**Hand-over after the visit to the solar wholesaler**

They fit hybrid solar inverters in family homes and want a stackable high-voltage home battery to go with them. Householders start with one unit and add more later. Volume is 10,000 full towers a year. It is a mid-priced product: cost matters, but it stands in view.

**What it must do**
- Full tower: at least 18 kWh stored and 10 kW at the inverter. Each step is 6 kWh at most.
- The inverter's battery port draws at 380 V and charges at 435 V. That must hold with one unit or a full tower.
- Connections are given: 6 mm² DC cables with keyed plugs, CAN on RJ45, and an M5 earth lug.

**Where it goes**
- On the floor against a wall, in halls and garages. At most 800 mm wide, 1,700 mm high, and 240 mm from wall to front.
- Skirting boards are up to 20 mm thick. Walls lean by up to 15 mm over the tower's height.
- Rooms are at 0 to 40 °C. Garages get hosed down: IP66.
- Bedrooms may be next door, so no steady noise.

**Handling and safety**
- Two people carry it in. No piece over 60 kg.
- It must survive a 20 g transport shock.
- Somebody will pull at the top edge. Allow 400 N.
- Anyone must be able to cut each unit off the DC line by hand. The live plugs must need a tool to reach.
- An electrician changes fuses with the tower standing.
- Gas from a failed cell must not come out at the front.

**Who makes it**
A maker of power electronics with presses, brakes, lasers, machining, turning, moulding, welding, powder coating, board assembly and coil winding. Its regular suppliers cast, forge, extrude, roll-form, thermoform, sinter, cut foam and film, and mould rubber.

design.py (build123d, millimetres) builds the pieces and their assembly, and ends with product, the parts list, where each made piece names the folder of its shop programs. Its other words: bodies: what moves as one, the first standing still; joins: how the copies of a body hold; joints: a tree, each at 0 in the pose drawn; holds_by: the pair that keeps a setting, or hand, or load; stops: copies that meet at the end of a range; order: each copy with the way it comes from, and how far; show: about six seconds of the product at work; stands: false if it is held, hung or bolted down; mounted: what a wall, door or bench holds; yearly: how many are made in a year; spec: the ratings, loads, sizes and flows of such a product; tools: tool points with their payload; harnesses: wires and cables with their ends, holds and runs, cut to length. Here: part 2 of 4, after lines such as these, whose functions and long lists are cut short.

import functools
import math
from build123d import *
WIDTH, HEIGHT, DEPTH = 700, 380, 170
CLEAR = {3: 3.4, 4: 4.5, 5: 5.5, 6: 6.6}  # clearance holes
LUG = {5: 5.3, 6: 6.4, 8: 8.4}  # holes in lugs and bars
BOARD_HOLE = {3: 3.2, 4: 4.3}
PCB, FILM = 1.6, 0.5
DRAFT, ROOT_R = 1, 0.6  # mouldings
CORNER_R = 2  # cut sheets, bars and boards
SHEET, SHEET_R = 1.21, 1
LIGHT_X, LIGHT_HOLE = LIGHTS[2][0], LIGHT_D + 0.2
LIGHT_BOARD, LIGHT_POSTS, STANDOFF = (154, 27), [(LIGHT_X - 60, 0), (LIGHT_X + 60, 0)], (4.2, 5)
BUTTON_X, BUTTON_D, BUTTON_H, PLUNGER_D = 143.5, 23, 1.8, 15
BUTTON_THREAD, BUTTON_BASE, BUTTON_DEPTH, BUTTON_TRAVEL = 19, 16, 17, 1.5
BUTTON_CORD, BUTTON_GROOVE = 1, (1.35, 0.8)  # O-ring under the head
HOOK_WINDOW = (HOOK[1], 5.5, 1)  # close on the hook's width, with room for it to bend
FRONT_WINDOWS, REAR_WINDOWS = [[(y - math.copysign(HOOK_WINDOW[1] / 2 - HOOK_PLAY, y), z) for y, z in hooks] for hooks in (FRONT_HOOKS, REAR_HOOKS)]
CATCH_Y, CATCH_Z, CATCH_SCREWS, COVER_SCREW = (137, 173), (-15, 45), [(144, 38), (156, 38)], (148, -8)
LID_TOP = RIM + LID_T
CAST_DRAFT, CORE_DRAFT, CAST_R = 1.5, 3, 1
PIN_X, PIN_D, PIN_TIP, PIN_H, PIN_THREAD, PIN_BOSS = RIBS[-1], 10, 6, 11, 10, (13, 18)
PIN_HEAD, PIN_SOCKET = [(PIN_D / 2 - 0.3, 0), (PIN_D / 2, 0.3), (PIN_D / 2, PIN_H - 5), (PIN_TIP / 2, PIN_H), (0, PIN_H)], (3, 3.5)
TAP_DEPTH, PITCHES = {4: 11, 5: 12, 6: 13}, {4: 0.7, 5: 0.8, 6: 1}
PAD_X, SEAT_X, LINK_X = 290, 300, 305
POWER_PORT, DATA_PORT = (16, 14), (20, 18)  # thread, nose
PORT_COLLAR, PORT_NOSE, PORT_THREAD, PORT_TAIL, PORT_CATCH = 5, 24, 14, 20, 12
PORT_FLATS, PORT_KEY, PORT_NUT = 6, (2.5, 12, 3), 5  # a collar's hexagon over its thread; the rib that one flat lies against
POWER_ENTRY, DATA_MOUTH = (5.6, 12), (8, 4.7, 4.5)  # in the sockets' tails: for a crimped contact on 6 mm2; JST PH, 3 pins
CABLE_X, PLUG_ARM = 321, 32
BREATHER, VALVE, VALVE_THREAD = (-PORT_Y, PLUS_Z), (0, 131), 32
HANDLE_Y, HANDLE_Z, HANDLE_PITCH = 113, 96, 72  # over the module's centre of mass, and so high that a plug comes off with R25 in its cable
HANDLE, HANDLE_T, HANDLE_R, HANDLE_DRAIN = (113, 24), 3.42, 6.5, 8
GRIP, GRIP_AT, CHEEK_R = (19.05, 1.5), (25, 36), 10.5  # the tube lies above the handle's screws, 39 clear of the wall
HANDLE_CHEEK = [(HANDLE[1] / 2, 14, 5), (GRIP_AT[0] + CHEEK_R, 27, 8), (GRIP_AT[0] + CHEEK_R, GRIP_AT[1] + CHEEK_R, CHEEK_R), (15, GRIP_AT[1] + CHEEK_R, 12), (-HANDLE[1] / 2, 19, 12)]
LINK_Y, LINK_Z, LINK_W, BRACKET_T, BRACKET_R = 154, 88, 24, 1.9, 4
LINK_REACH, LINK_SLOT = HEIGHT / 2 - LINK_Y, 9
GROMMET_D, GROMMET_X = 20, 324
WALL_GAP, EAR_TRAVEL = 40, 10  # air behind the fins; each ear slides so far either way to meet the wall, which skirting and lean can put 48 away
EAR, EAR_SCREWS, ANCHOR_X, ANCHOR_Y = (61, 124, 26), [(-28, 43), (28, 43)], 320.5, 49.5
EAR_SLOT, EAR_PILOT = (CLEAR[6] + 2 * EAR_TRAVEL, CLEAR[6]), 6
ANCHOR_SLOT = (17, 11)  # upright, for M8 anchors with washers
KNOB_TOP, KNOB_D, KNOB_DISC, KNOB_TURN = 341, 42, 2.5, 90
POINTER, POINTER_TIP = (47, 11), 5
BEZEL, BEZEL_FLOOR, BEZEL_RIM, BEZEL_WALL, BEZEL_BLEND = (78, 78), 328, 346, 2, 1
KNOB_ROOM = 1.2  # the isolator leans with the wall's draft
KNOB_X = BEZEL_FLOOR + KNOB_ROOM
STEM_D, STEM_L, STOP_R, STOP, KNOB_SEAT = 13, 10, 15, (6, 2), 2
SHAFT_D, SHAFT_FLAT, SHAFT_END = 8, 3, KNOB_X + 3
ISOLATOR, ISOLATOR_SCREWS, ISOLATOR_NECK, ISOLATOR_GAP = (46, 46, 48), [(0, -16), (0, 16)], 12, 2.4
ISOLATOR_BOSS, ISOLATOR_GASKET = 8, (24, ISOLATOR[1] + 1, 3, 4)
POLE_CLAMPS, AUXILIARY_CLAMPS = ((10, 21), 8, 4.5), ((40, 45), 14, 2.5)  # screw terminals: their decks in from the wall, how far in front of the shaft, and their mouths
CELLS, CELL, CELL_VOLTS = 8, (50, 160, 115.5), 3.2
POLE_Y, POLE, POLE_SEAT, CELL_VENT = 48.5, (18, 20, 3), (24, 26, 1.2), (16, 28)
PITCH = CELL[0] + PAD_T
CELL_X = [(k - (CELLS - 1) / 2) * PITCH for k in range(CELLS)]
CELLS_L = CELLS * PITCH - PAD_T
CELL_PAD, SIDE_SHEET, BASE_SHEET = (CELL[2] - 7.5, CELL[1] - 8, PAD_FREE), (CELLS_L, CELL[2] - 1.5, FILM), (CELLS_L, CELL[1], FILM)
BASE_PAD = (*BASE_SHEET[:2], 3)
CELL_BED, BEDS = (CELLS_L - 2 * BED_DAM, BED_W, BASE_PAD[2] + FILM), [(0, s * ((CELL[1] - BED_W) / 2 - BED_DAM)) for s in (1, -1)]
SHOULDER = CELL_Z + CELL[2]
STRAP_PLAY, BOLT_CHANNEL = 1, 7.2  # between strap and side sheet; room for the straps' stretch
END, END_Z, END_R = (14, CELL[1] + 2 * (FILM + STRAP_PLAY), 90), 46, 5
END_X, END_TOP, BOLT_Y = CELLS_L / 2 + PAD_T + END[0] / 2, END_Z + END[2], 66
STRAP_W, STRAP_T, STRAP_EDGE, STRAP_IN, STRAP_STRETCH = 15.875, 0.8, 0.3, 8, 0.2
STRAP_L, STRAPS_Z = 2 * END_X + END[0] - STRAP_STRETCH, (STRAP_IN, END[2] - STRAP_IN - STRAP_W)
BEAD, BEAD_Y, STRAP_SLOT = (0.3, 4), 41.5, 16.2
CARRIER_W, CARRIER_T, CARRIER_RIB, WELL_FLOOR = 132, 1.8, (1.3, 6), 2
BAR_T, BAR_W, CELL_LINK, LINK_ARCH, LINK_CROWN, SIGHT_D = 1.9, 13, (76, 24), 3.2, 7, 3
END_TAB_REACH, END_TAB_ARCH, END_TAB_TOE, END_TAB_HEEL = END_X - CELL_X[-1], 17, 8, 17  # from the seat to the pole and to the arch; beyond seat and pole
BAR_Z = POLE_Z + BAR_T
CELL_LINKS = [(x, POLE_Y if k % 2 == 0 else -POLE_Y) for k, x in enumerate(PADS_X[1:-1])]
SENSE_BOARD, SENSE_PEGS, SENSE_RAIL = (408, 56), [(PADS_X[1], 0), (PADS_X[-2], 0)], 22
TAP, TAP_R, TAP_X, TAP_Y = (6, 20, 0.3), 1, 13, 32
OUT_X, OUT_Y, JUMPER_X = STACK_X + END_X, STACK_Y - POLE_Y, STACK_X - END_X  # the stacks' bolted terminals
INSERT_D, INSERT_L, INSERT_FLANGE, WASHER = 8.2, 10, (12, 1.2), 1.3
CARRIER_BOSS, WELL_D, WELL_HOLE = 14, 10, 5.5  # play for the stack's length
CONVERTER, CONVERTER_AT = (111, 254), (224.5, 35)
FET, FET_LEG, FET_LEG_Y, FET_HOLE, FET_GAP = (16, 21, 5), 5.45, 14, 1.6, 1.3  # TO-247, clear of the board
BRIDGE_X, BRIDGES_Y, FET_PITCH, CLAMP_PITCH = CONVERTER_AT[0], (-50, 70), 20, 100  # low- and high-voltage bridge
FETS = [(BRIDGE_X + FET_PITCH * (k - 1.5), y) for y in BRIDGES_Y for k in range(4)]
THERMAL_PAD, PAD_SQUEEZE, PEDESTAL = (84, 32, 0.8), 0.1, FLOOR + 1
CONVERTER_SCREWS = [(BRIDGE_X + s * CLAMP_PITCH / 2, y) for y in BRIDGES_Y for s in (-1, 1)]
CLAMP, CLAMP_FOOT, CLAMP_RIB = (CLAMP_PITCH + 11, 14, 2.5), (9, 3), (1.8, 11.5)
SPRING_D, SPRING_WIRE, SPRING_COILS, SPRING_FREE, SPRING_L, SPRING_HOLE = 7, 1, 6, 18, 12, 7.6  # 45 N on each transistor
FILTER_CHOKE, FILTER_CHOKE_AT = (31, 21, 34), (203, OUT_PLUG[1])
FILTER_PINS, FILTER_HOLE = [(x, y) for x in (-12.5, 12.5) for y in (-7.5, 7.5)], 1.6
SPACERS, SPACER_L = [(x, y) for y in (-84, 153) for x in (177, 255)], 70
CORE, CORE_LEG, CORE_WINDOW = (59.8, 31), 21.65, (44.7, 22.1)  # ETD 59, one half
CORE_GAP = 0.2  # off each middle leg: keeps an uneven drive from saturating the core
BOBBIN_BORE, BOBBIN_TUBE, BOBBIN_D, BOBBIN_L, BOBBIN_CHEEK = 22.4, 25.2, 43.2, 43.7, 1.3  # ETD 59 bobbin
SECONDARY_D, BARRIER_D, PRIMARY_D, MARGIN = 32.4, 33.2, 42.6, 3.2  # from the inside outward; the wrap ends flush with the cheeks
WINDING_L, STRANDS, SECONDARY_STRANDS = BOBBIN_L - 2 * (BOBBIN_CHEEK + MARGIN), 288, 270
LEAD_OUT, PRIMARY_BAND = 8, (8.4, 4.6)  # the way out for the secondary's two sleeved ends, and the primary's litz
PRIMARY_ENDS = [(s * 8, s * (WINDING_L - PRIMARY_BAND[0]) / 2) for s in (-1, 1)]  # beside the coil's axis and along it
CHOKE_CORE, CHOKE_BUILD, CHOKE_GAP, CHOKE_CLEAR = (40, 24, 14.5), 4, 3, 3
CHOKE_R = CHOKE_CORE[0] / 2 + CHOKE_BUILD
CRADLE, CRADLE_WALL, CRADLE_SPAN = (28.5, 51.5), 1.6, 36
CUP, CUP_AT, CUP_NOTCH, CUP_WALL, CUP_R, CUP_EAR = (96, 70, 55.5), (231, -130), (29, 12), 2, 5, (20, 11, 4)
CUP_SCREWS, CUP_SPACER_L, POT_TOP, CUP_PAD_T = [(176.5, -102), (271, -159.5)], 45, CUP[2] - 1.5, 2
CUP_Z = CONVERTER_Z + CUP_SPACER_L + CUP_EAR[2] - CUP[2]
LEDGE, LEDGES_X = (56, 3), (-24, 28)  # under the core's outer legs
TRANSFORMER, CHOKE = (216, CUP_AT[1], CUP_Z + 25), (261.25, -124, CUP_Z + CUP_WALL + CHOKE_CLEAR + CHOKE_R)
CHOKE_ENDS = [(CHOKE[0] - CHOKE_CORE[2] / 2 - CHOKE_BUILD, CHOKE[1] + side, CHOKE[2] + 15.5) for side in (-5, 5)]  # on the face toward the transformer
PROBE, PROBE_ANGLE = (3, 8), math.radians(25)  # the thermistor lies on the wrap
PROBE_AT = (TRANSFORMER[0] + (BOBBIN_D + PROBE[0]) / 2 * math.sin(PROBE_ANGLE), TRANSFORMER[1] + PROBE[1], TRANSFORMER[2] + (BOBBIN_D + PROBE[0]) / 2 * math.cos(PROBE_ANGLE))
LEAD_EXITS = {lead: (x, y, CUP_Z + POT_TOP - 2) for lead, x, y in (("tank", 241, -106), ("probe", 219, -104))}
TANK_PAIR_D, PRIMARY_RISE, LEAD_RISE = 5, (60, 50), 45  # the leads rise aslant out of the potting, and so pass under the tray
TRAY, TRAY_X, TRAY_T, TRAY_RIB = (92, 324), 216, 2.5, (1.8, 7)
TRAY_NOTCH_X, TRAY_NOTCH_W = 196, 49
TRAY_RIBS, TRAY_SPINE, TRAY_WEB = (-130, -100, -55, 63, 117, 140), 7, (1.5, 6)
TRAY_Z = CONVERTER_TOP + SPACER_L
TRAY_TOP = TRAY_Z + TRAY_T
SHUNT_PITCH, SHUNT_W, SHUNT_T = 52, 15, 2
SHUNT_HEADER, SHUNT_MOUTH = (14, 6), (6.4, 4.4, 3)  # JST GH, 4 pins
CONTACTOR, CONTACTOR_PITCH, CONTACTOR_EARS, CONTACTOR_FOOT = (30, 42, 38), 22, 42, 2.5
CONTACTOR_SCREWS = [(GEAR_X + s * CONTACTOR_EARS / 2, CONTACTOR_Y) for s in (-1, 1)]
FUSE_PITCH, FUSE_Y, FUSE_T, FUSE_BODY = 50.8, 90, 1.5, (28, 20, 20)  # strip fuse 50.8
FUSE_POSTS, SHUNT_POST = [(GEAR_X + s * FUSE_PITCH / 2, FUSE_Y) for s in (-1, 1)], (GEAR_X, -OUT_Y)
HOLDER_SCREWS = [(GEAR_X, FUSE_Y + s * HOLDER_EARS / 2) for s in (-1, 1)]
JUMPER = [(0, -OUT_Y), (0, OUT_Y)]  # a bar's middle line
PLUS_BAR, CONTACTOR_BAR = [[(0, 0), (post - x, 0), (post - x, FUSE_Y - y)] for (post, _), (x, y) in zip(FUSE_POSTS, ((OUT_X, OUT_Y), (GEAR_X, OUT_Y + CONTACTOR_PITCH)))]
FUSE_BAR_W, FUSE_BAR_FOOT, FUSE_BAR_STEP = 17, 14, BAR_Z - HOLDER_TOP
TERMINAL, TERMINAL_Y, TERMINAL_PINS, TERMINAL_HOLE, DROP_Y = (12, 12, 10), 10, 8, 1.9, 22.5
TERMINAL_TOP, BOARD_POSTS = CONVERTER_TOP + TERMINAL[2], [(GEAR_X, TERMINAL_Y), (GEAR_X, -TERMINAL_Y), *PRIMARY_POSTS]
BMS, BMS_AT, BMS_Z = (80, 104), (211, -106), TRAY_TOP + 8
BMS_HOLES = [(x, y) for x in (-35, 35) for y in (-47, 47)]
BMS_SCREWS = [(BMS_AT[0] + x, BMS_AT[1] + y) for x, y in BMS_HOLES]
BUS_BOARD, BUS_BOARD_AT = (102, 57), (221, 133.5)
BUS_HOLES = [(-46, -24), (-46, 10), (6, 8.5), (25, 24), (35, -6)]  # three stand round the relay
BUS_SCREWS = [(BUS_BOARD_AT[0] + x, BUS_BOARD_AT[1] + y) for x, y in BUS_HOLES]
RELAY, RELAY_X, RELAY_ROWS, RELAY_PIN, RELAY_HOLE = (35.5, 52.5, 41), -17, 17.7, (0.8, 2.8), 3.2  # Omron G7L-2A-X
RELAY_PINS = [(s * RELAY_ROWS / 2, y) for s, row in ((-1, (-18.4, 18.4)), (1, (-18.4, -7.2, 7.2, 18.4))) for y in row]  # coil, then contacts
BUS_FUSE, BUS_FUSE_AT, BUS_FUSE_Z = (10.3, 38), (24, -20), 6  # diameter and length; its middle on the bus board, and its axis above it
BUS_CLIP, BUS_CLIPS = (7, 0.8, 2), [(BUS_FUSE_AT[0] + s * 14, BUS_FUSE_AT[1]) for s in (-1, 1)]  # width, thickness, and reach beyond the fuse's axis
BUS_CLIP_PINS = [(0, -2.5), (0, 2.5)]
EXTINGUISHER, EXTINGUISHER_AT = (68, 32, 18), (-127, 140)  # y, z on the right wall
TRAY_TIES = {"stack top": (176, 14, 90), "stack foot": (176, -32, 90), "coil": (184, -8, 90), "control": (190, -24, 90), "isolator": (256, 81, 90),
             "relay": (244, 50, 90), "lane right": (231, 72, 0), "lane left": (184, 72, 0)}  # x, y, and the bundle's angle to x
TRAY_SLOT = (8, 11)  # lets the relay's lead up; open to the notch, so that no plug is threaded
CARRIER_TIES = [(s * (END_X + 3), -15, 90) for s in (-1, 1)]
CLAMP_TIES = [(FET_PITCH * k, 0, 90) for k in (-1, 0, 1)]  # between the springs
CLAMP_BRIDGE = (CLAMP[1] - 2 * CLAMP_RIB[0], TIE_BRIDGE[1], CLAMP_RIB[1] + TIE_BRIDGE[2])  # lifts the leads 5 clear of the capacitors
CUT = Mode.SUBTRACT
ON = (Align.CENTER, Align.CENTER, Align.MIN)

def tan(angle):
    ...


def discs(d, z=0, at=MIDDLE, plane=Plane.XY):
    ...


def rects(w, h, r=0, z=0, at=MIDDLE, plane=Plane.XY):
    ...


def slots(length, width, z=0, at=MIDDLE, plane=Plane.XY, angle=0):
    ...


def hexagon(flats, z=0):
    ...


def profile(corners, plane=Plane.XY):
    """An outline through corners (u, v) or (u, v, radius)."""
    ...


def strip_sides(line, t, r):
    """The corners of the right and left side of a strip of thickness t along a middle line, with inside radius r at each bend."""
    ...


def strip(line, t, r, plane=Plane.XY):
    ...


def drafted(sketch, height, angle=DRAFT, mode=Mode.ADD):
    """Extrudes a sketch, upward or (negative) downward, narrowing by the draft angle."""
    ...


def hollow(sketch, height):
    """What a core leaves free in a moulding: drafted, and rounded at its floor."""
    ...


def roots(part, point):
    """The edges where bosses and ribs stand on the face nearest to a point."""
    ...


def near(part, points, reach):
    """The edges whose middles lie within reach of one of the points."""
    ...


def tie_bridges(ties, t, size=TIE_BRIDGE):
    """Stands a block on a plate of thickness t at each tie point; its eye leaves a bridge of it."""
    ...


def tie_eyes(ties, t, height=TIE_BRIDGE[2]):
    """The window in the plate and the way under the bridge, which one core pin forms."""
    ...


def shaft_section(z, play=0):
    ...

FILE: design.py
def make_knob():
    """A pointer bar on a disc, screwed onto the isolator's flatted shaft."""
    height, end = KNOB_TOP - KNOB_X, SHAFT_END - KNOB_X
    long, wide, tip = POINTER[0] / 2, POINTER[1] / 2, POINTER_TIP / 2
    nose, rise = KNOB_D / 2 - 0.5, height - KNOB_DISC
    with BuildPart() as pointer:
        drafted(profile([(long, -wide, 1.5), (long, wide, 1.5), (-5, wide, 20), (-nose, tip, 1.5), (-nose, -tip, 1.5), (-5, -wide, 20)]), height)
        fillet(pointer.edges().group_by(Axis.Z)[-1], 0.8)
    with BuildPart() as p:
        extrude(discs(2 * KNOB_D), KNOB_DISC)
        add(pointer.part)
        fillet(roots(p.part, (0, KNOB_D / 2, KNOB_DISC)), ROOT_R)
        drafted(discs(KNOB_D), KNOB_DISC + 2 * ROOT_R, 5, Mode.INTERSECT)
        add(pointer.part)
        # Cored from below; stem, screw seat, and a web that carries the stop
        drafted(discs(STEM_D), -STEM_L)
        fillet(roots(p.part, (0, KNOB_D / 3, 0)), ROOT_R)
        add(hollow(rects(14.8, POINTER[1] - 4.4, 1, -1, [(14.1, 0)]), rise + 1), mode=CUT)
        add(hollow(profile([(-6.7, -3.1, 1), (-6.7, 3.1, 1), (-17, 1.1, 1), (-17, -1.1, 1)], Plane.XY.offset(-1)), rise + 1), mode=CUT)
        drafted(rects(STOP[1] + 0.5, POINTER[1] - 3, z=rise, at=[(STOP_R, 0)]), -rise)
        drafted(slots(STOP[0] + 2 * KNOB_ROOM * tan(DRAFT), STOP[1], at=[(STOP_R, 0)], angle=90), -KNOB_ROOM - BEZEL_WALL - 0.5)
        drafted(shaft_section(-STEM_L, -2 * (end + STEM_L) * tan(DRAFT / 2)), end + STEM_L, DRAFT / 2, CUT)
        extrude(discs(CLEAR[3], end), KNOB_SEAT, mode=CUT)
        drafted(discs(6.2, height), end + KNOB_SEAT - height, mode=CUT)
    return p.part


def make_isolator_gasket():
    """Drawn free; squeezed by a fifth"""
    w, h, t, r = ISOLATOR_GASKET
    with BuildPart() as p:
        extrude(rects(w, h, r), t)
        extrude(discs(ISOLATOR_NECK + 0.5), t, mode=CUT)
        extrude(discs(ISOLATOR_BOSS + 0.5, at=ISOLATOR_SCREWS), t, mode=CUT)
    return p.part


# ---------------------------------------------------------------- carrying, stacking and anchoring
def make_handle():
    """A stirrup whose cheeks reach up and out to the grip."""
    mid, end, top = HANDLE_T / 2, (HANDLE[0] - HANDLE_T) / 2, GRIP_AT[1] + CHEEK_R
    with BuildPart() as p:
        extrude(strip([(-end, top), (-end, mid), (end, mid), (end, top)], HANDLE_T, HANDLE_R, Plane.XZ), top, both=True)
        extrude(profile([(-HANDLE[1] / 2, 0), (HANDLE[1] / 2, 0), *HANDLE_CHEEK], Plane.YZ), HANDLE[0], both=True, mode=Mode.INTERSECT)
        extrude(discs(CLEAR[6], at=[(s * HANDLE_PITCH / 2, 0) for s in (-1, 1)]), HANDLE_T, mode=CUT)
        extrude(discs(HANDLE_DRAIN, at=[GRIP_AT], plane=Plane.YZ), HANDLE[0], both=True, mode=CUT)
    return p.part


def make_handle_grip():
    return tube(GRIP[0], GRIP[0] - 2 * GRIP[1], HANDLE[0] - 2 * HANDLE_T)


def make_wall_ear():
    """An angle that holds the fins off the wall. It slides on its two screws until its foot meets the wall, past a skirting board or out of plumb."""
    (leg, height, foot), mid = EAR, BRACKET_T / 2
    with BuildPart() as p:
        extrude(strip([(-leg, mid), (WALL_GAP - mid, mid), (WALL_GAP - mid, foot)], BRACKET_T, BRACKET_T, Plane.XZ), height / 2, both=True)
        fillet(p.edges().filter_by(Axis.Z).group_by(Axis.X)[0] + p.edges().filter_by(Axis.X).group_by(Axis.Z)[-1], BRACKET_R)
        extrude(slots(*EAR_SLOT, at=[(-z, y) for y, z in EAR_SCREWS]), BRACKET_T, mode=CUT)
        extrude(discs(EAR_PILOT), BRACKET_T, mode=CUT)
        extrude(slots(*ANCHOR_SLOT, WALL_GAP, [(s * ANCHOR_Y, ANCHOR_X - LINK_X) for s in (-1, 1)], Plane.YZ), -BRACKET_T, mode=CUT)
    return p.part


def make_cover_catch():
    """Takes the hook at a cover's rear corner, and the right cover's screw; turned over, it serves the lower corner."""
    (y0, y1), (z0, z1), (window_y, window_z) = CATCH_Y, CATCH_Z, REAR_WINDOWS[1]
    with BuildPart() as p:
        extrude(rects(z1 - z0, y1 - y0, BRACKET_R, at=[(-(z0 + z1) / 2, (y0 + y1) / 2)]), BRACKET_T)
        extrude(rects(*HOOK_WINDOW, at=[(-window_z, window_y)]), BRACKET_T, mode=CUT)
        for d, at in ((CLEAR[4], CATCH_SCREWS), (4, [COVER_SCREW])):
            extrude(discs(d, at=[(-z, y) for y, z in at]), BRACKET_T, mode=CUT)
    return p.part


def make_link_plate():
    """Its slot takes up the scatter of two castings."""
    with BuildPart() as p:
        extrude(rects(LINK_W, 2 * LINK_REACH + LINK_W, BRACKET_R), BRACKET_T)
        extrude(discs(CLEAR[6], at=[(0, -LINK_REACH)]), BRACKET_T, mode=CUT)
        extrude(slots(LINK_SLOT, CLEAR[6], at=[(0, LINK_REACH)], angle=90), BRACKET_T, mode=CUT)
    return p.part


def make_locating_pin():
    """A tapered head on an M6 shank."""
    with BuildPart() as p:
        revolve(profile([(0, -PIN_THREAD), (2.4, -PIN_THREAD), (3, 0.6 - PIN_THREAD), (3, 0), *PIN_HEAD], Plane.XZ), Axis.Z)
        extrude(hexagon(PIN_SOCKET[0], PIN_H), -PIN_SOCKET[1], mode=CUT)
    return p.part


# ---------------------------------------------------------------- cell stacks
def make_cell():
    """Prismatic LFP cell; its plus pole is at +y."""
    poles = [(0, -POLE_Y), (0, POLE_Y)]
    with BuildPart() as p:
        extrude(rects(*CELL[:2], 3), CELL[2])
        extrude(rects(*POLE_SEAT[:2], z=CELL[2], at=poles), POLE_SEAT[2])
        extrude(rects(*POLE[:2], z=CELL[2], at=poles), POLE[2])
        extrude(slots(CELL_VENT[1] - 2, CELL_VENT[0] - 2, CELL[2], angle=90), -0.8, mode=CUT)
    return p.part


def flat_sheet(w, h, t, r=CORNER_R):
    with BuildPart() as p:
        extrude(rects(w, h, r), t)
    return p.part

def make_cell_pad():
    """Drawn free. Squeezed by a third, the pads set the stack's 2 kN; together they have 9 left for the cells' scatter and swelling."""
    return flat_sheet(*CELL_PAD)


def make_side_sheet():
    return flat_sheet(*SIDE_SHEET)


def bed_dam(w, h, t):
    """A sheet with a window for each bed."""
    with BuildPart() as p:
        extrude(rects(w, h, CORNER_R), t)
        extrude(rects(*CELL_BED[:2], CORNER_R, at=BEDS), t, mode=CUT)
    return p.part


def make_base_sheet():
    return bed_dam(*BASE_SHEET)


def make_base_pad():
    """Keeps the converter's heat, which spreads through the housing's back, from the cells."""
    return bed_dam(*BASE_PAD)


def make_cell_bed():
    """Structural adhesive in a window of base pad and sheet. Two beds bond each cell of a row to the housing's back; a shock of 24 g shears them by 0.2 MPa."""
    return flat_sheet(*CELL_BED)


def end_section():
    """The extrusion, +x outward: eight chambers, and two channels for the stack's bolts."""
    t, w, _ = END
    with BuildSketch() as s:
        add(profile([(-t / 2, -w / 2, 0.5), (t / 2, -w / 2, END_R), (t / 2, w / 2, END_R), (-t / 2, w / 2, 0.5)]))
        add(slots(BEAD[1], 2, at=[(t / 2 + BEAD[0] - 1, s * BEAD_Y) for s in (-1, 1)], angle=90))
        add(rects(t - 6, 16, 1.5, at=[(0, side * y) for side in (-1, 1) for y in (13, 32, 51)]), mode=CUT)
        add(rects(t - 7, 5, 1.5, at=[(-0.5, side * 75.5) for side in (-1, 1)]), mode=CUT)
        add(discs(BOLT_CHANNEL, at=[(0, -BOLT_Y), (0, BOLT_Y)]), mode=CUT)
    return s.sketch


def make_end_plate():
    """The straps pass over its two beads while the stack is in the press, and then lie in slots across them."""
    t, w, length = END
    with BuildPart() as p:
        extrude(end_section(), length)
        extrude(rects(w, STRAP_SLOT, z=t / 2, at=[(0, z + STRAP_W / 2) for z in STRAPS_Z], plane=Plane.YZ), BEAD[0], mode=CUT)
        extrude(discs(4, length), -TAP_DEPTH[4], mode=CUT)
    return p.part


def make_strap():
    """A butt-welded loop of round-edged strip that keeps 2 kN on the stack and touches only the end plates; drawn unstretched."""
    with BuildPart() as p:
        extrude(rects(STRAP_L + 2 * STRAP_T, END[1] + 2 * STRAP_T, END_R + STRAP_T), STRAP_W)
        extrude(rects(STRAP_L, END[1], END_R), STRAP_W, mode=CUT)
        fillet(p.edges().filter_by(Axis.Z, reverse=True), STRAP_EDGE)
    return p.part


def make_link_carrier():
    """Lies on the cells' shoulders: ribs part the links, rails carry the sense board, and each end has a terminal seat and a tie bridge."""
    drop, (rib, rib_h) = END_TOP - SHOULDER, CARRIER_RIB
    seats, wells = [(s * END_X, -POLE_Y) for s in (-1, 1)], [(s * END_X, 0) for s in (-1, 1)]
    board = BAR_Z - PCB - SHOULDER
    with BuildPart() as p:
        drafted(rects(CELLS_L, CARRIER_W, 3), CARRIER_T)
        drafted(rects(2 * END_X + 17, 70, 3, at=[(0, -23)]), CARRIER_T)
        drafted(rects(CELLS_L - 8, rib, z=CARRIER_T, at=[(0, s * (CARRIER_W / 2 - 1.5)) for s in (-1, 1)]), rib_h)
        drafted(rects(rib, CELL_LINK[1] + 2, z=CARRIER_T, at=[(x, -y) for x, y in CELL_LINKS]), rib_h)
        drafted(rects(SENSE_BOARD[0] - 4, 2, z=CARRIER_T, at=[(0, -SENSE_RAIL), (0, SENSE_RAIL)]), board - CARRIER_T)
        drafted(discs(2.5, CARRIER_T, SENSE_PEGS), board + PCB + 0.5 - CARRIER_T)
        drafted(discs(CARRIER_BOSS, at=seats + wells), drop)
        tie_bridges(CARRIER_TIES, CARRIER_T)
        fillet(roots(p.part, (0, 0, CARRIER_T)) + roots(p.part, (0, 0, 0)), ROOT_R)
        add(tie_eyes(CARRIER_TIES, CARRIER_T), mode=CUT)
        drafted(discs(WELL_D, CARRIER_T, wells), drop + WELL_FLOOR - CARRIER_T, mode=CUT)
        extrude(discs(WELL_HOLE, drop, wells), WELL_FLOOR, mode=CUT)
        drafted(discs(INSERT_D, CARRIER_T, seats), -INSERT_L - 1, DRAFT / 2, CUT)  # M6 heat-set inserts
        extrude(rects(POLE_SEAT[0] + 2, POLE_SEAT[1] + 1, 1, at=[(x, s * POLE_Y) for x in CELL_X for s in (-1, 1)]), CARRIER_T, mode=CUT)
        extrude(slots(*CELL_VENT[::-1], at=[(x, 0) for x in CELL_X], angle=90), CARRIER_T, mode=CUT)
    return p.part


def arched(start, middle, end):
    """The section of a link from one x to another; its arch gives as the cells swell."""
    low, high, crown = BAR_T / 2, BAR_T / 2 + LINK_ARCH, LINK_CROWN / 2
    line = [(start, low), (middle - crown - LINK_ARCH, low), (middle - crown, high), (middle + crown, high), (middle + crown + LINK_ARCH, low), (end, low)]
    return strip(line, BAR_T, BAR_T, Plane.XZ)


def make_cell_link():
    """The holes let the welder find the poles."""
    length, width = CELL_LINK
    with BuildPart() as p:
        extrude(arched(-length / 2, 0, length / 2), width / 2, both=True)
        fillet(p.edges().filter_by(Axis.Z), CORNER_R)
        extrude(discs(SIGHT_D, at=[(-PITCH / 2, 0), (PITCH / 2, 0)]), BAR_T, mode=CUT)
    return p.part


def make_end_tab():
    """From the terminal seat, at its origin, over an arch to the last pole."""
    with BuildPart() as p:
        extrude(arched(-END_TAB_REACH - END_TAB_HEEL, -END_TAB_ARCH, END_TAB_TOE), CELL_LINK[1] / 2, both=True)
        fillet(p.edges().filter_by(Axis.Z), CORNER_R)
        extrude(discs(LUG[6]), BAR_T, mode=CUT)  # lug M6
        extrude(discs(SIGHT_D, at=[(-END_TAB_REACH, 0)]), BAR_T, mode=CUT)
    return p.part


def make_sense_tap():
    return flat_sheet(*TAP, TAP_R)


def make_thermistor():
    with BuildPart() as p:
        extrude(rects(4, TAP[1]), 0.5)
        extrude(rects(3, 4, z=0.5, at=[(0, TAP[1] / 2 - 3)]), 1)
    return p.part


# ---------------------------------------------------------------- boards
def bare_board(size, holes):
    with BuildPart() as p:
        extrude(rects(*size, CORNER_R), PCB)
        for d, at in holes:
            extrude(discs(d, at=at), PCB, mode=CUT)
    return p.part


def make_sense_board():
    """The stack's monitor and balancers, on nine fused taps and two thermistors; its windows keep the cells' vents free."""
    with BuildPart() as p:
        add(bare_board(SENSE_BOARD, [(BOARD_HOLE[3], SENSE_PEGS)]))
        extrude(slots(*CELL_VENT[::-1], at=[(x, 0) for x in CELL_X], angle=90), PCB, mode=CUT)
    return p.part


def make_light_board():
    return bare_board(LIGHT_BOARD, [(BOARD_HOLE[3], [(x - LIGHT_X, y) for x, y in LIGHT_POSTS])])


def make_bms_board():
    return bare_board(BMS, [(BOARD_HOLE[3], BMS_HOLES)])


def make_bus_board():
    clip_pins = [(x + u, y + v) for x, y in BUS_CLIPS for u, v in BUS_CLIP_PINS]
    return bare_board(BUS_BOARD, [(BOARD_HOLE[3], BUS_HOLES), (RELAY_HOLE, [(RELAY_X + x, y) for x, y in RELAY_PINS]), (TERMINAL_HOLE, clip_pins)])


def terminal_pins(x=0, y=0):
    return [(x + a * TERMINAL_PINS / 2, y + b * TERMINAL_PINS / 2) for a in (-1, 0, 1) for b in (-1, 0, 1)]


def make_converter_board():
    legs = [(x + k * FET_LEG, y + FET_LEG_Y) for x, y in FETS for k in (-1, 0, 1)]
    pins = [pin for post in BOARD_POSTS for pin in terminal_pins(*post)]
    leads = [(FILTER_CHOKE_AT[0] + x, FILTER_CHOKE_AT[1] + y) for x, y in FILTER_PINS]
    holes = [(BOARD_HOLE[4], CONVERTER_SCREWS + SPACERS), (FET_HOLE, legs), (TERMINAL_HOLE, pins), (SPRING_HOLE, FETS), (FILTER_HOLE, leads)]
    return bare_board(CONVERTER, [(d, [(x - CONVERTER_AT[0], y - CONVERTER_AT[1]) for x, y in at]) for d, at in holes])


# ---------------------------------------------------------------- converter
def make_transistor():
    """TO-247 on its back, legs bent up into the board; all eight are soldered with their backs on a flat jig."""
    leg = [(FET[1] / 2 - 1, 2.5), (FET_LEG_Y, 2.5), (FET_LEG_Y, FET[2] + FET_GAP + PCB + 1)]
    with BuildPart() as p:
        Box(*FET, align=ON)
        for k in (-1, 0, 1):
            extrude(strip(leg, 0.6, 0.6, Plane.YZ.offset(k * FET_LEG)), 0.6, both=True)
    return p.part


def make_thermal_pad():
    """Filled for 3 W/mK, and drawn free; the springs press the transistors into it."""
    return flat_sheet(*THERMAL_PAD)


def make_transistor_spring():
    """Reaches through the board and presses one transistor onto the pad, whatever its thickness."""
    with BuildPart() as p:
        extrude(discs(SPRING_D) - discs(SPRING_D - 2 * SPRING_WIRE), SPRING_L)
    return p.part


def make_transistor_clamp():
    """A ribbed beam across the board, with a pocket for the spring of each transistor of a bridge. Tie bridges join its ribs, and keep the magnetics' leads off the board."""
    (length, width, t), (foot, rise), (rib, rib_h) = CLAMP, CLAMP_FOOT, CLAMP_RIB
    screws, springs = [(s * CLAMP_PITCH / 2, 0) for s in (-1, 1)], [(x - BRIDGE_X, 0) for x, y in FETS[:4]]
    end, crest, pocket = CLAMP_PITCH / 2 - 4, springs[-1][0] - 4, SPRING_L - FET_GAP - PCB - rise
    with BuildPart() as p:
        drafted(rects(length, width, 3), t)
        drafted(rects(2 * end, rib, z=t, at=[(0, s * (width / 2 - rib)) for s in (-1, 1)]), rib_h, DRAFT / 2)
        drafted(discs(foot, at=screws), -rise)
        fillet(roots(p.part, (0, 0, 0)) + roots(p.part, (0, 0, t)), ROOT_R)
        for s in (-1, 1):
            extrude(profile([(s * crest, t + rib_h), (s * end, t + rib_h), (s * end, t + 3)], Plane.XZ), width, both=True, mode=CUT)
        tie_bridges(CLAMP_TIES, t, CLAMP_BRIDGE)
        add(tie_eyes(CLAMP_TIES, t, CLAMP_BRIDGE[2]), mode=CUT)
        drafted(discs(SPRING_HOLE + 2 * rib, t, springs), pocket + rib - t)
        drafted(discs(SPRING_HOLE, at=springs), pocket, mode=CUT)
        extrude(discs(CLEAR[4], t, screws), -t - rise, mode=CUT)
    return p.part


def make_board_terminal():
    with BuildPart() as p:
        Box(*TERMINAL, align=ON)
        extrude(rects(1.2, 1.2, at=terminal_pins()), -PCB - 1.4)
        extrude(discs(6, TERMINAL[2]), 0.5 - TERMINAL[2], mode=CUT)
    return p.part


def make_core_half():
    """ETD 59; the ground faces are z = 0."""
    with BuildPart() as p:
        extrude(rects(CORE[0], CORE_LEG + 0.1, 0.8), CORE[1])
        extrude(discs(CORE_WINDOW[0]), CORE_WINDOW[1], mode=CUT)
        extrude(discs(CORE_LEG, CORE_GAP), CORE_WINDOW[1] - CORE_GAP)
    return p.part


def tube(outside, inside, length):
    with BuildPart() as p:
        Cylinder(outside / 2, length)
        Cylinder(inside / 2, length, mode=CUT)
    return p.part


def make_bobbin():
    """Its bore widens toward both ends, and its cheeks thin toward their rims."""
    end, bore, rim = BOBBIN_L / 2, BOBBIN_BORE / 2, BOBBIN_D / 2
    half = [(bore + end * tan(DRAFT / 2), end), (rim, end), (rim, end - BOBBIN_CHEEK + (rim - BOBBIN_TUBE / 2) * tan(DRAFT)), (BOBBIN_TUBE / 2, end - BOBBIN_CHEEK, ROOT_R)]
    with BuildPart() as p:
        revolve(profile([(bore, 0), *half, *[(r, -z, *radius) for r, z, *radius in half[::-1]]], Plane.XZ), Axis.Z)
        extrude(profile([(s * x, y) for s in (1, -1) for x, y in [(LEAD_OUT / 2, 0), (LEAD_OUT / 2 + 1, rim)][::s]]) - discs(BOBBIN_TUBE), BOBBIN_L, mode=CUT)  # way out for the secondary
    return p.part


# Each winding is drawn as the room that its turns fill
def make_secondary_winding():
    """Two layers, so that both ends come out at the notched cheek."""
    return tube(SECONDARY_D, BOBBIN_TUBE, WINDING_L)


def make_winding_barrier():
    """Film from cheek to cheek, on margin tape at both ends of the secondary: 6.8 of creepage between the windings. The secondary's sleeved ends pass under it."""
    with BuildPart() as p:
        add(tube(BARRIER_D, BOBBIN_TUBE, WINDING_L + 2 * MARGIN))
        fillet(p.edges().filter_by(GeomType.CIRCLE).group_by(SortBy.RADIUS)[0], ROOT_R)
        add(make_secondary_winding(), mode=CUT)
        extrude(discs(SECONDARY_D) & rects(LEAD_OUT, SECONDARY_D, at=[(0, SECONDARY_D / 2)]), BOBBIN_L, mode=CUT)
    return p.part


def make_primary_winding():
    """One layer. It lies outermost, so that its ends rise straight out on the side that the core leaves open."""
    return tube(PRIMARY_D, BARRIER_D, WINDING_L)


def make_winding_wrap():
    """Margin tape at both ends of the primary, and film over all, which parts it from the core."""
    with BuildPart() as p:
        add(tube(BOBBIN_D, BARRIER_D, WINDING_L + 2 * MARGIN))
        add(make_primary_winding(), mode=CUT)
        extrude(rects(PRIMARY_BAND[0], PRIMARY_BAND[1] + 2.4, at=[(z, x) for x, z in PRIMARY_ENDS], plane=Plane.ZX), BOBBIN_D, mode=CUT)
    return p.part


def make_winding_thermistor():
    with BuildPart() as p:
        Cylinder(PROBE[0] / 2, PROBE[1])
    return p.part


def toroid(build):
    outside, inside, height = CHOKE_CORE
    with BuildPart() as p:
        revolve(rects((outside - inside) / 2 + 2 * build, height + 2 * build, 1 + build, at=[((outside + inside) / 4, 0)], plane=Plane.XZ), Axis.Z)
    return p.part


def make_choke_core():
    return toroid(0)


def make_choke_winding():
    """On the outside a gap parts its start from its finish."""
    with BuildPart() as p:
        add(toroid(CHOKE_BUILD))
        extrude(rects(3 * CHOKE_BUILD, CHOKE_GAP, at=[(-CHOKE_CORE[0] / 2 - CHOKE_BUILD, 0)]), CHOKE_GAP / 2, both=True, mode=CUT)
        add(toroid(0), mode=CUT)
    return p.part


def make_choke_cradle():
    """A grid that fits the choke's bay. The choke stands in it, 3 or more from the cup and the transformer's core, until the potting has set."""
    (width, length), wall = CRADLE, CRADLE_WALL
    height = CHOKE_CLEAR + CHOKE_R - math.sqrt(CHOKE_R ** 2 - (CRADLE_SPAN / 2) ** 2)
    beside, end = CHOKE_CORE[2] / 2 + CHOKE_BUILD + wall / 2, CRADLE_SPAN / 2 + wall / 2 - height * tan(DRAFT)
    with BuildSketch() as grid:
        add(slots(length, wall, at=[(-beside, 0), (beside, 0)], angle=90))
        add(slots(width, wall, at=[(0, -end), (0, end)]))
        fillet(grid.vertices().filter_by(lambda v: math.dist((abs(v.X), abs(v.Y)), (beside, end)) < 0.8 * wall), ROOT_R / 2)
    with BuildPart() as p:
        drafted(grid.sketch, height)
    return p.part


def in_cup(x, y, z=CUP_Z):
    return x - CUP_AT[0], y - CUP_AT[1], z - CUP_Z


def cup_corners(inset):
    x, y, r = CUP[0] / 2 - inset, CUP[1] / 2 - inset, CUP_R - inset
    step_x, step_y = x - CUP_NOTCH[0], CUP_NOTCH[1] - y
    return [(-x, -y, r), (step_x, -y, r), (step_x, step_y, 3 + inset), (x, step_y, r), (x, y, r), (-x, y, r)]


def cup_outline(inset, z):
    return profile(cup_corners(inset - z * tan(CAST_DRAFT)), Plane.XY.offset(z))


def make_potting_cup():
    """Its walls lead the magnetics' heat down to the pad. The core's outer legs lie on two bare ledges, which cool and earth it."""
    (long, wide, t), top, (x, y, z) = CUP_EAR, CUP[2], in_cup(*TRANSFORMER)
    screws = [in_cup(*at)[:2] for at in CUP_SCREWS]
    with BuildPart() as room:
        drafted(cup_outline(CUP_WALL, top), CUP_WALL - top, CAST_DRAFT)
        fillet(room.edges().group_by(Axis.Z)[0], CAST_R)
    with BuildPart() as p:
        drafted(cup_outline(0, top), -top, CAST_DRAFT)
        fillet(p.edges().group_by(Axis.Z)[0], CUP_WALL + CAST_R)
        for (u, v), (du, dv), angle in zip(screws, ((long - wide, 0), (0, long - wide)), (0, 90)):
            drafted(slots(long, wide, top, [(u + du / 2, v + dv / 2)], angle=angle), -t, CORE_DRAFT)
            fillet(p.edges(Select.NEW).filter_by(lambda e: e.center().Z < top - CAST_R), CAST_R)
        add(room.part, mode=CUT)
        drafted(slots(*LEDGE, CUP_WALL, [(x + u, y) for u in LEDGES_X], angle=90), z - (CORE_LEG + 0.1) / 2 - CUP_WALL, CORE_DRAFT)
        fillet(roots(p.part, (x, y, CUP_WALL)), CAST_R)
        drafted(discs(CLEAR[4] + 2 * t * tan(CORE_DRAFT), top, screws), -t, CORE_DRAFT, CUT)
    return p.part


def make_cup_pad():
    """A soft gap pad of 3 W/mK, drawn free; the cup squeezes it by a quarter."""
    with BuildPart() as p:
        extrude(cup_outline(CUP_WALL + CAST_R, 0), CUP_PAD_T)
    return p.part


def make_potting():
    """Covers choke and transformer, and fills the core's windows round the coil; built in the cup's frame."""
    outlet = Plane(in_cup(*CHOKE_ENDS[1]), z_dir=Vector(LEAD_EXITS["tank"]) - Vector(CHOKE_ENDS[1]))
    with BuildPart() as p:
        drafted(cup_outline(CUP_WALL / 2, POT_TOP), CUP_WALL - POT_TOP, CAST_DRAFT)
        add(make_potting_cup(), mode=CUT)
        with Locations(in_cup(*TRANSFORMER)):
            for turn in (90, -90):
                add(make_core_half(), rotation=(turn, 0, 0), mode=CUT)
            Cylinder(BOBBIN_D / 2, BOBBIN_L, rotation=(90, 0, 0), mode=CUT)
        with Locations(in_cup(*PROBE_AT)):
            Cylinder(PROBE[0] / 2 + 0.1, PROBE[1], rotation=(90, 0, 0), mode=CUT)
        with Locations(in_cup(*CHOKE)):
            add(toroid(CHOKE_BUILD), rotation=(0, 90, 0), mode=CUT)
        with Locations(in_cup(*CHOKE[:2], CUP_Z + CUP_WALL)):
            add(make_choke_cradle(), mode=CUT)
        extrude(discs(TANK_PAIR_D, -TANK_PAIR_D / 2, plane=outlet), POT_TOP / 2, mode=CUT)  # it flows round every lead; only the tank's pair has its room drawn
    return p.part


# ---------------------------------------------------------------- switchgear and bars
def tray_outline(inset, z):
    x0, x1, y1 = inset - TRAY[0] / 2, TRAY[0] / 2 - inset, TRAY[1] / 2 - inset
    notch_x, notch_y = TRAY_NOTCH_X - TRAY_X - inset, TRAY_NOTCH_W / 2 + inset
    half = [(notch_x, notch_y, 2 + inset), (x1, notch_y, 4 - inset), (x1, y1, 4 - inset), (x0, y1, 4 - inset)]
    slot_x, side = TRAY_TIES["relay"][0] - TRAY_X, [(notch_y, 4 - inset), (notch_y + TRAY_SLOT[1], 2 + inset)]
    slot = [(slot_x + s * (TRAY_SLOT[0] / 2 + inset), y, r) for s in (-1, 1) for y, r in side[::-s]]
    return profile(half[:1] + slot + half[1:] + [(x, -y, r) for x, y, r in half[::-1]], Plane.XY.offset(z))


def on_tray(points):
    return [(x - TRAY_X, *rest) for x, *rest in points]


def tray_holes():
    """For the screws of contactor and fuse holder, and the tray's own."""
    with BuildPart() as p:
        extrude(discs(2.9, TRAY_T, on_tray(CONTACTOR_SCREWS + HOLDER_SCREWS)), -8)
        extrude(discs(CLEAR[4], at=on_tray(SPACERS)), TRAY_T)
    return p.part


def make_gear_tray():
    """Insulating deck over the converter, for fuse, contactor, shunt, BMS, bus board and their harnesses; the drop bars pass through its notch."""
    post, boss = BAR_Z - INSERT_FLANGE[1] - TRAY_Z, BMS_Z - TRAY_Z
    shunt, boards, gear = on_tray([SHUNT_POST]), on_tray(BMS_SCREWS + BUS_SCREWS), on_tray(CONTACTOR_SCREWS + HOLDER_SCREWS)
    ties, root, deep = on_tray(TRAY_TIES.values()), TRAY_WEB[0] / 2, TRAY_WEB[1]
    flank = [(root - deep * tan(DRAFT), -deep), (root, 0, ROOT_R), (root + 2 * ROOT_R, 0), (root + 2 * ROOT_R, TRAY_T / 2)]
    section = [(s * u, *rest) for s in (1, -1) for u, *rest in flank[::s]]
    with BuildPart() as ribs:
        for y in TRAY_RIBS:
            extrude(profile(section, Plane.YZ.shift_origin((0, y, 0))), TRAY[0], both=True)
        extrude(profile(section, Plane.XZ.shift_origin((TRAY_SPINE, 0, 0))), TRAY[1], both=True)
        extrude(tray_outline(TRAY_RIB[0] / 2, -TRAY_RIB[1]), TRAY_RIB[1] + TRAY_T, mode=Mode.INTERSECT)
    with BuildPart() as p:
        drafted(tray_outline(0, -TRAY_RIB[1]), TRAY_RIB[1] + TRAY_T)
        add(hollow(tray_outline(TRAY_RIB[0], -TRAY_RIB[1]), TRAY_RIB[1]), mode=CUT)
        add(ribs.part)
        drafted(discs(15.5, TRAY_T, shunt), post - TRAY_T)  # hollow post with an M6 heat-set insert
        drafted(discs(6.4, TRAY_T, boards), boss - TRAY_T)
        tie_bridges(ties, TRAY_T)
        fillet(roots(p.part, (-TRAY[0] / 3, 0, TRAY_T)), ROOT_R)
        add(tie_eyes(ties, TRAY_T), mode=CUT)
        add(hollow(discs(11, at=shunt), post - INSERT_L - 3), mode=CUT)
        drafted(discs(INSERT_D, post, shunt), -INSERT_L - 1, DRAFT / 2, CUT)
        extrude(discs(2.4, boss, boards), -8.6, mode=CUT)
        drafted(discs(7.4, at=gear), -5.5)
        fillet(near(p.part, [(x, y, 0) for x, y in gear], 4), ROOT_R)
        add(tray_holes(), mode=CUT)
    return p.part


def bar_outline(line, width):
    """A bar along a line, half its width longer at both ends."""
    points = [Vector(*p) for p in line]
    start, end = [tuple(a + (a - b).normalized() * width / 2) for a, b in (points[:2], points[:-3:-1])]
    one_side, other = strip_sides([start, *line[1:-1], end], width, CORNER_R)
    return [(*corner, CORNER_R)[:3] for corner in one_side + other[::-1]]


def make_jumper():
    with BuildPart() as p:
        extrude(profile(bar_outline(JUMPER, BAR_W)), BAR_T)
        extrude(discs(LUG[6], at=JUMPER), BAR_T, mode=CUT)  # lug M6
    return p.part


def fuse_bar(line):
    """Round a corner, and a step down onto a stud of the fuse holder."""
    high, low, end = BAR_T / 2, BAR_T / 2 - FUSE_BAR_STEP, line[-1][1]
    with BuildPart() as p:
        extrude(strip([(-FUSE_BAR_W, high), (end - FUSE_BAR_FOOT, high), (end - FUSE_BAR_FOOT, low), (end + FUSE_BAR_W, low)], BAR_T, BAR_T, Plane.YZ), FUSE_PITCH, both=True)
        extrude(profile(bar_outline(line, FUSE_BAR_W)), 2 * FUSE_BAR_STEP, both=True, mode=Mode.INTERSECT)
        for at, thread in ((line[0], 6), (line[-1], 8)):
            extrude(discs(LUG[thread], at=[at]), FUSE_BAR_STEP, both=True, mode=CUT)  # lugs M6 and M8
    return p.part


def make_plus_bar():
    return fuse_bar(PLUS_BAR)


def make_contactor_bar():
    return fuse_bar(CONTACTOR_BAR)


def drop_bar(seat):
    """From a board terminal, at its origin, up to a seat at that z."""
    low, high = BAR_T / 2, seat - TERMINAL_TOP + BAR_T / 2
    leg, reach = DROP_Y - TERMINAL_Y, OUT_Y - TERMINAL_Y
    with BuildPart() as p:
        extrude(strip([(-BAR_W / 2, low), (leg, low), (leg, high), (reach + BAR_W / 2, high)], BAR_T, BAR_T, Plane.YZ), BAR_W / 2, both=True)
        upright = p.edges().filter_by(Axis.Z).group_by(Axis.Y)
        fillet(upright[0] + upright[-1], CORNER_R)
        extrude(discs(LUG[6], at=[(0, 0), (0, reach)]), high + low, mode=CUT)  # lug M6
    return p.part

def make_plus_drop_bar():
    return drop_bar(BAR_Z)


def make_minus_drop_bar():
    return drop_bar(BAR_Z + SHUNT_T)


# ---------------------------------------------------------------- bought units
def make_fuse():
    """A sand-filled ceramic body between two blades."""
    with BuildPart() as p:
        extrude(rects(FUSE_PITCH + FUSE_BAR_W, FUSE_BAR_W, 2), FUSE_T)
        extrude(rects(*FUSE_BODY[:2], 1, FUSE_T / 2), FUSE_BODY[2] / 2, both=True)
        extrude(discs(LUG[8], at=[(-FUSE_PITCH / 2, 0), (FUSE_PITCH / 2, 0)]), FUSE_T, mode=CUT)
    return p.part


def make_shunt():
    """Its header faces the BMS; two pins are the sense taps, and two are bridged for the trip loop."""
    with BuildPart() as p:
        extrude(rects(SHUNT_PITCH + SHUNT_W, SHUNT_W, 1), SHUNT_T)
        extrude(rects(SHUNT_HEADER[0], SHUNT_W), -SHUNT_HEADER[1])
        extrude(rects(*SHUNT_MOUTH[:2], z=SHUNT_W / 2, at=[(0, -SHUNT_HEADER[1] / 2)], plane=Plane.XZ), -SHUNT_MOUTH[2], mode=CUT)
        extrude(discs(LUG[6], at=[(-SHUNT_PITCH / 2, 0), (SHUNT_PITCH / 2, 0)]), SHUNT_T, mode=CUT)
    return p.part


def make_contactor():
    poles, top = [(0, s * CONTACTOR_PITCH / 2) for s in (-1, 1)], BAR_Z - TRAY_TOP
    with BuildPart() as p:
        extrude(rects(*CONTACTOR[:2], 3), CONTACTOR[2])
        extrude(slots(CONTACTOR_EARS + 10, 10), CONTACTOR_FOOT)
        extrude(rects(CONTACTOR[0] - 4, 2), top + 5)  # barrier between the poles
        extrude(discs(12, at=poles), top)
        extrude(discs(6, top, poles), -10, mode=CUT)
        extrude(discs(4, at=[(s * CONTACTOR_EARS / 2, 0) for s in (-1, 1)]), CONTACTOR_FOOT, mode=CUT)
    return p.part


def make_bus_relay():
    with BuildPart() as p:
        extrude(rects(*RELAY[:2], 1.5), RELAY[2])
        extrude(rects(*RELAY_PIN, at=RELAY_PINS), -PCB - 2)
    return p.part


def make_bus_fuse_clip():
    """Grips one cap of the bus board's fuse; its mouth faces the lid, so that the fuse is changed from the front."""
    d, (width, t, reach) = BUS_FUSE[0], BUS_CLIP
    axis = [(0, BUS_FUSE_Z)]
    with BuildPart() as p:
        extrude(discs(d + 2 * t, at=axis, plane=Plane.YZ), width / 2, both=True)
        extrude(rects(width, 8), 2)
        extrude(discs(d, at=axis, plane=Plane.YZ), width, both=True, mode=CUT)
        extrude(rects(2 * width, 2 * d, z=BUS_FUSE_Z + reach), d, mode=CUT)
        extrude(rects(1.2, 1.2, at=BUS_CLIP_PINS), -PCB - 1.4)
    return p.part


def make_bus_fuse():
    """A ceramic tube between two caps."""
    d, length = BUS_FUSE
    with BuildPart() as p:
        Cylinder(d / 2, length, rotation=(0, 90, 0))
        add(tube(d + 1, d - 0.6, length - 20), rotation=(0, 90, 0), mode=CUT)
    return p.part


def make_filter_choke():
    """A wound ring that stands on a plate with four pins."""
    length, width, height = FILTER_CHOKE
    middle = [(0, height - length / 2)]
    with BuildPart() as p:
        extrude(discs(length, at=middle, plane=Plane.XZ) - discs(length / 3, at=middle, plane=Plane.XZ), width / 2 - 1, both=True)
        fillet(p.edges().filter_by(GeomType.CIRCLE), 3)
        extrude(rects(length, width, CORNER_R), height - length + 0.5)
        extrude(discs(FILTER_HOLE - 0.3, at=FILTER_PINS), -PCB - 1.4)
    return p.part


def make_extinguisher():
    with BuildPart() as p:
        extrude(rects(*EXTINGUISHER[:2], 4), EXTINGUISHER[2])
        extrude(discs(4, EXTINGUISHER[2], [(16 * k, 0) for k in (-1, 0, 1)]), -2, mode=CUT)  # nozzles
    return p.part


def make_isolator():
    """z = 0 is the face of its two stop bosses, on the inside of the wall. The bus enters from below, the converter from above, and all terminal screws face the lid."""
    front, top = ISOLATOR[0] / 2, ISOLATOR[1] / 2
    with BuildPart() as p:
        extrude(rects(*ISOLATOR[:2], 3, -ISOLATOR_GAP), -ISOLATOR[2])
        extrude(discs(ISOLATOR_BOSS, at=ISOLATOR_SCREWS), -ISOLATOR_GAP)
        extrude(discs(ISOLATOR_NECK, -ISOLATOR_GAP), 20)
        extrude(discs(SHAFT_D, -12), 40, mode=CUT)
        extrude(discs(4, at=ISOLATOR_SCREWS), -8, mode=CUT)
        for (decks, ahead, mouth), s in ((POLE_CLAMPS, -1), (POLE_CLAMPS, 1), (AUXILIARY_CLAMPS, 1)):
            extrude(rects(mouth, mouth, z=s * top, at=[(-deck, -ahead) for deck in decks], plane=Plane.ZX), -s * 11, mode=CUT)
            extrude(discs(mouth + 1, -front, [(s * (top - 6), -deck) for deck in decks], Plane.YZ), 5, mode=CUT)
    return p.part


def make_isolator_shaft():
    """z = 0 is its outer end."""
    flat = SHAFT_END - KNOB_X + STEM_L + 1
    with BuildPart() as p:
        extrude(shaft_section(0, 0.06), -flat)
        extrude(discs(SHAFT_D - 0.06, -flat), ISOLATOR_X - 12 - SHAFT_END + flat)
        extrude(discs(3), -8, mode=CUT)
    return p.part


def make_button():
    """z = 0 is the panel's face; the tall head stands on the lid."""
    r, bore, thread, base = BUTTON_D / 2, PLUNGER_D / 2, BUTTON_THREAD / 2, BUTTON_BASE / 2
    floor, seat = -3 - BUTTON_TRAVEL, LID_TOP - DEPTH
    with BuildPart() as p:
        revolve(profile([(0, -BUTTON_DEPTH), (base, -BUTTON_DEPTH), (base, -12), (thread, -12), (thread, seat), (r, seat), (r, 0.6), (r - 1.6, BUTTON_H), (bore, BUTTON_H),
                         (bore, -2), (bore + 0.8, -2), (bore + 0.8, floor), (0, floor)], Plane.XZ), Axis.Z)
        extrude(discs(BUTTON_THREAD + 2 * BUTTON_GROOVE[0], seat) - discs(BUTTON_THREAD, seat), BUTTON_GROOVE[1], mode=CUT)
    return p.part


def make_button_seal():
    with BuildPart() as p:
        Torus((BUTTON_THREAD + BUTTON_CORD) / 2, BUTTON_CORD / 2)
    return p.part


def make_button_plunger():
    with BuildPart() as p:
        extrude(discs(PLUNGER_D - 0.1, -2), 2 + BUTTON_H)
        chamfer(p.edges().sort_by(Axis.Z)[-1], 0.4)
        extrude(discs(PLUNGER_D + 1.4, -2), -1)
    return p.part


def make_button_nut():
    with BuildPart() as p:
        extrude(hexagon(22), 3)
        extrude(discs(BUTTON_THREAD), 3, mode=CUT)
    return p.part


def make_socket(thread, nose):
    """Sealed panel socket, held by a nut on its gland thread; the plug latches in the groove of its nose. The O-rings that come with it are left off"""
    with BuildPart() as p:
        extrude(hexagon(thread + PORT_FLATS), PORT_COLLAR)
        extrude(discs(thread), -PORT_THREAD)
        extrude(discs(thread - 5), -PORT_TAIL)
        extrude(discs(nose), PORT_NOSE)
        chamfer(p.edges().sort_by(Axis.Z)[-1], 1)
        with Locations((0, 0, PORT_CATCH)):
            add(tube(nose + 1, nose - 1.2, 2.1), mode=CUT)
    return p.part


def make_socket_nut(thread):
    with BuildPart() as p:
        extrude(hexagon(thread + PORT_FLATS), PORT_NUT)
        extrude(discs(thread), PORT_NUT, mode=CUT)
    return p.part


def make_power_socket():
    with BuildPart() as p:
        add(make_socket(*POWER_PORT))
        extrude(discs(9.5, PORT_NOSE), -16, mode=CUT)
        extrude(discs(4, PORT_NOSE - 16), 12)  # finger-safe pin
        extrude(discs(POWER_ENTRY[0], -PORT_TAIL), POWER_ENTRY[1], mode=CUT)
    return p.part


def make_data_socket():
    with BuildPart() as p:
        add(make_socket(*DATA_PORT))
        extrude(rects(11.9, 7, z=PORT_NOSE), -15, mode=CUT)  # RJ45
        extrude(rects(*DATA_MOUTH[:2], z=-PORT_TAIL), DATA_MOUTH[2], mode=CUT)
    return p.part


def make_cap(nose, top=PORT_NOSE + 2):
    """Latches on a socket's nose; built in the socket's frame."""
    with BuildPart() as p:
        extrude(discs(nose + 6, PORT_COLLAR + 1), top - PORT_COLLAR - 1)
        chamfer(p.edges().sort_by(Axis.Z)[-1], 1)
        extrude(discs(nose + 0.1), PORT_NOSE, mode=CUT)
        with Locations((0, 0, PORT_CATCH)):
            add(tube(nose + 1, nose - 0.9, 2))
    return p.part


def make_plug(nose):
    """Angled plug; its cable leaves along +y."""
    axis = CABLE_X - PAD_X
    with BuildPart() as p:
        add(make_cap(nose, axis + 9))
        extrude(discs(13, at=[(axis, 0)], plane=Plane.ZX), PLUG_ARM)
    return p.part


def make_breather():
    with BuildPart() as p:
        extrude(hexagon(17), 3)
        extrude(discs(16, 3), 5)
        extrude(discs(12), -9)
        extrude(discs(6, -9), 14, mode=CUT)
        extrude(discs(2, at=[(0, 4.5)], plane=Plane.YZ), 9, both=True, mode=CUT)
    return p.part


def make_relief_valve():
    """Vent gas lifts its sprung disc at 4 kPa and leaves under the left cover, away from button and knob. Disc, spring and O-ring are left off"""
    with BuildPart() as p:
        extrude(hexagon(36), 4)
        extrude(discs(36, 4), 12)
        extrude(discs(VALVE_THREAD), -6)
        extrude(discs(26, -6), 20, mode=CUT)
        with Locations((0, 0, 9.5)):
            with PolarLocations(15, 6):
                Box(10, 10, 9, mode=CUT)
    return p.part


def make_grommet():
    """Its membrane is pierced for the cables; z = 0 is the sheet's outer face."""
    r = GROMMET_D / 2
    with BuildPart() as p:
        revolve(profile([(0, 0), (r - 2, 0), (r - 2, -SHEET - 2), (r - 0.5, -SHEET - 2), (r + 0.8, -SHEET), (r, -SHEET), (r, 0), (r + 2, 0), (r + 1.5, 0.8), (0, 0.8)], Plane.XZ), Axis.Z)
    return p.part
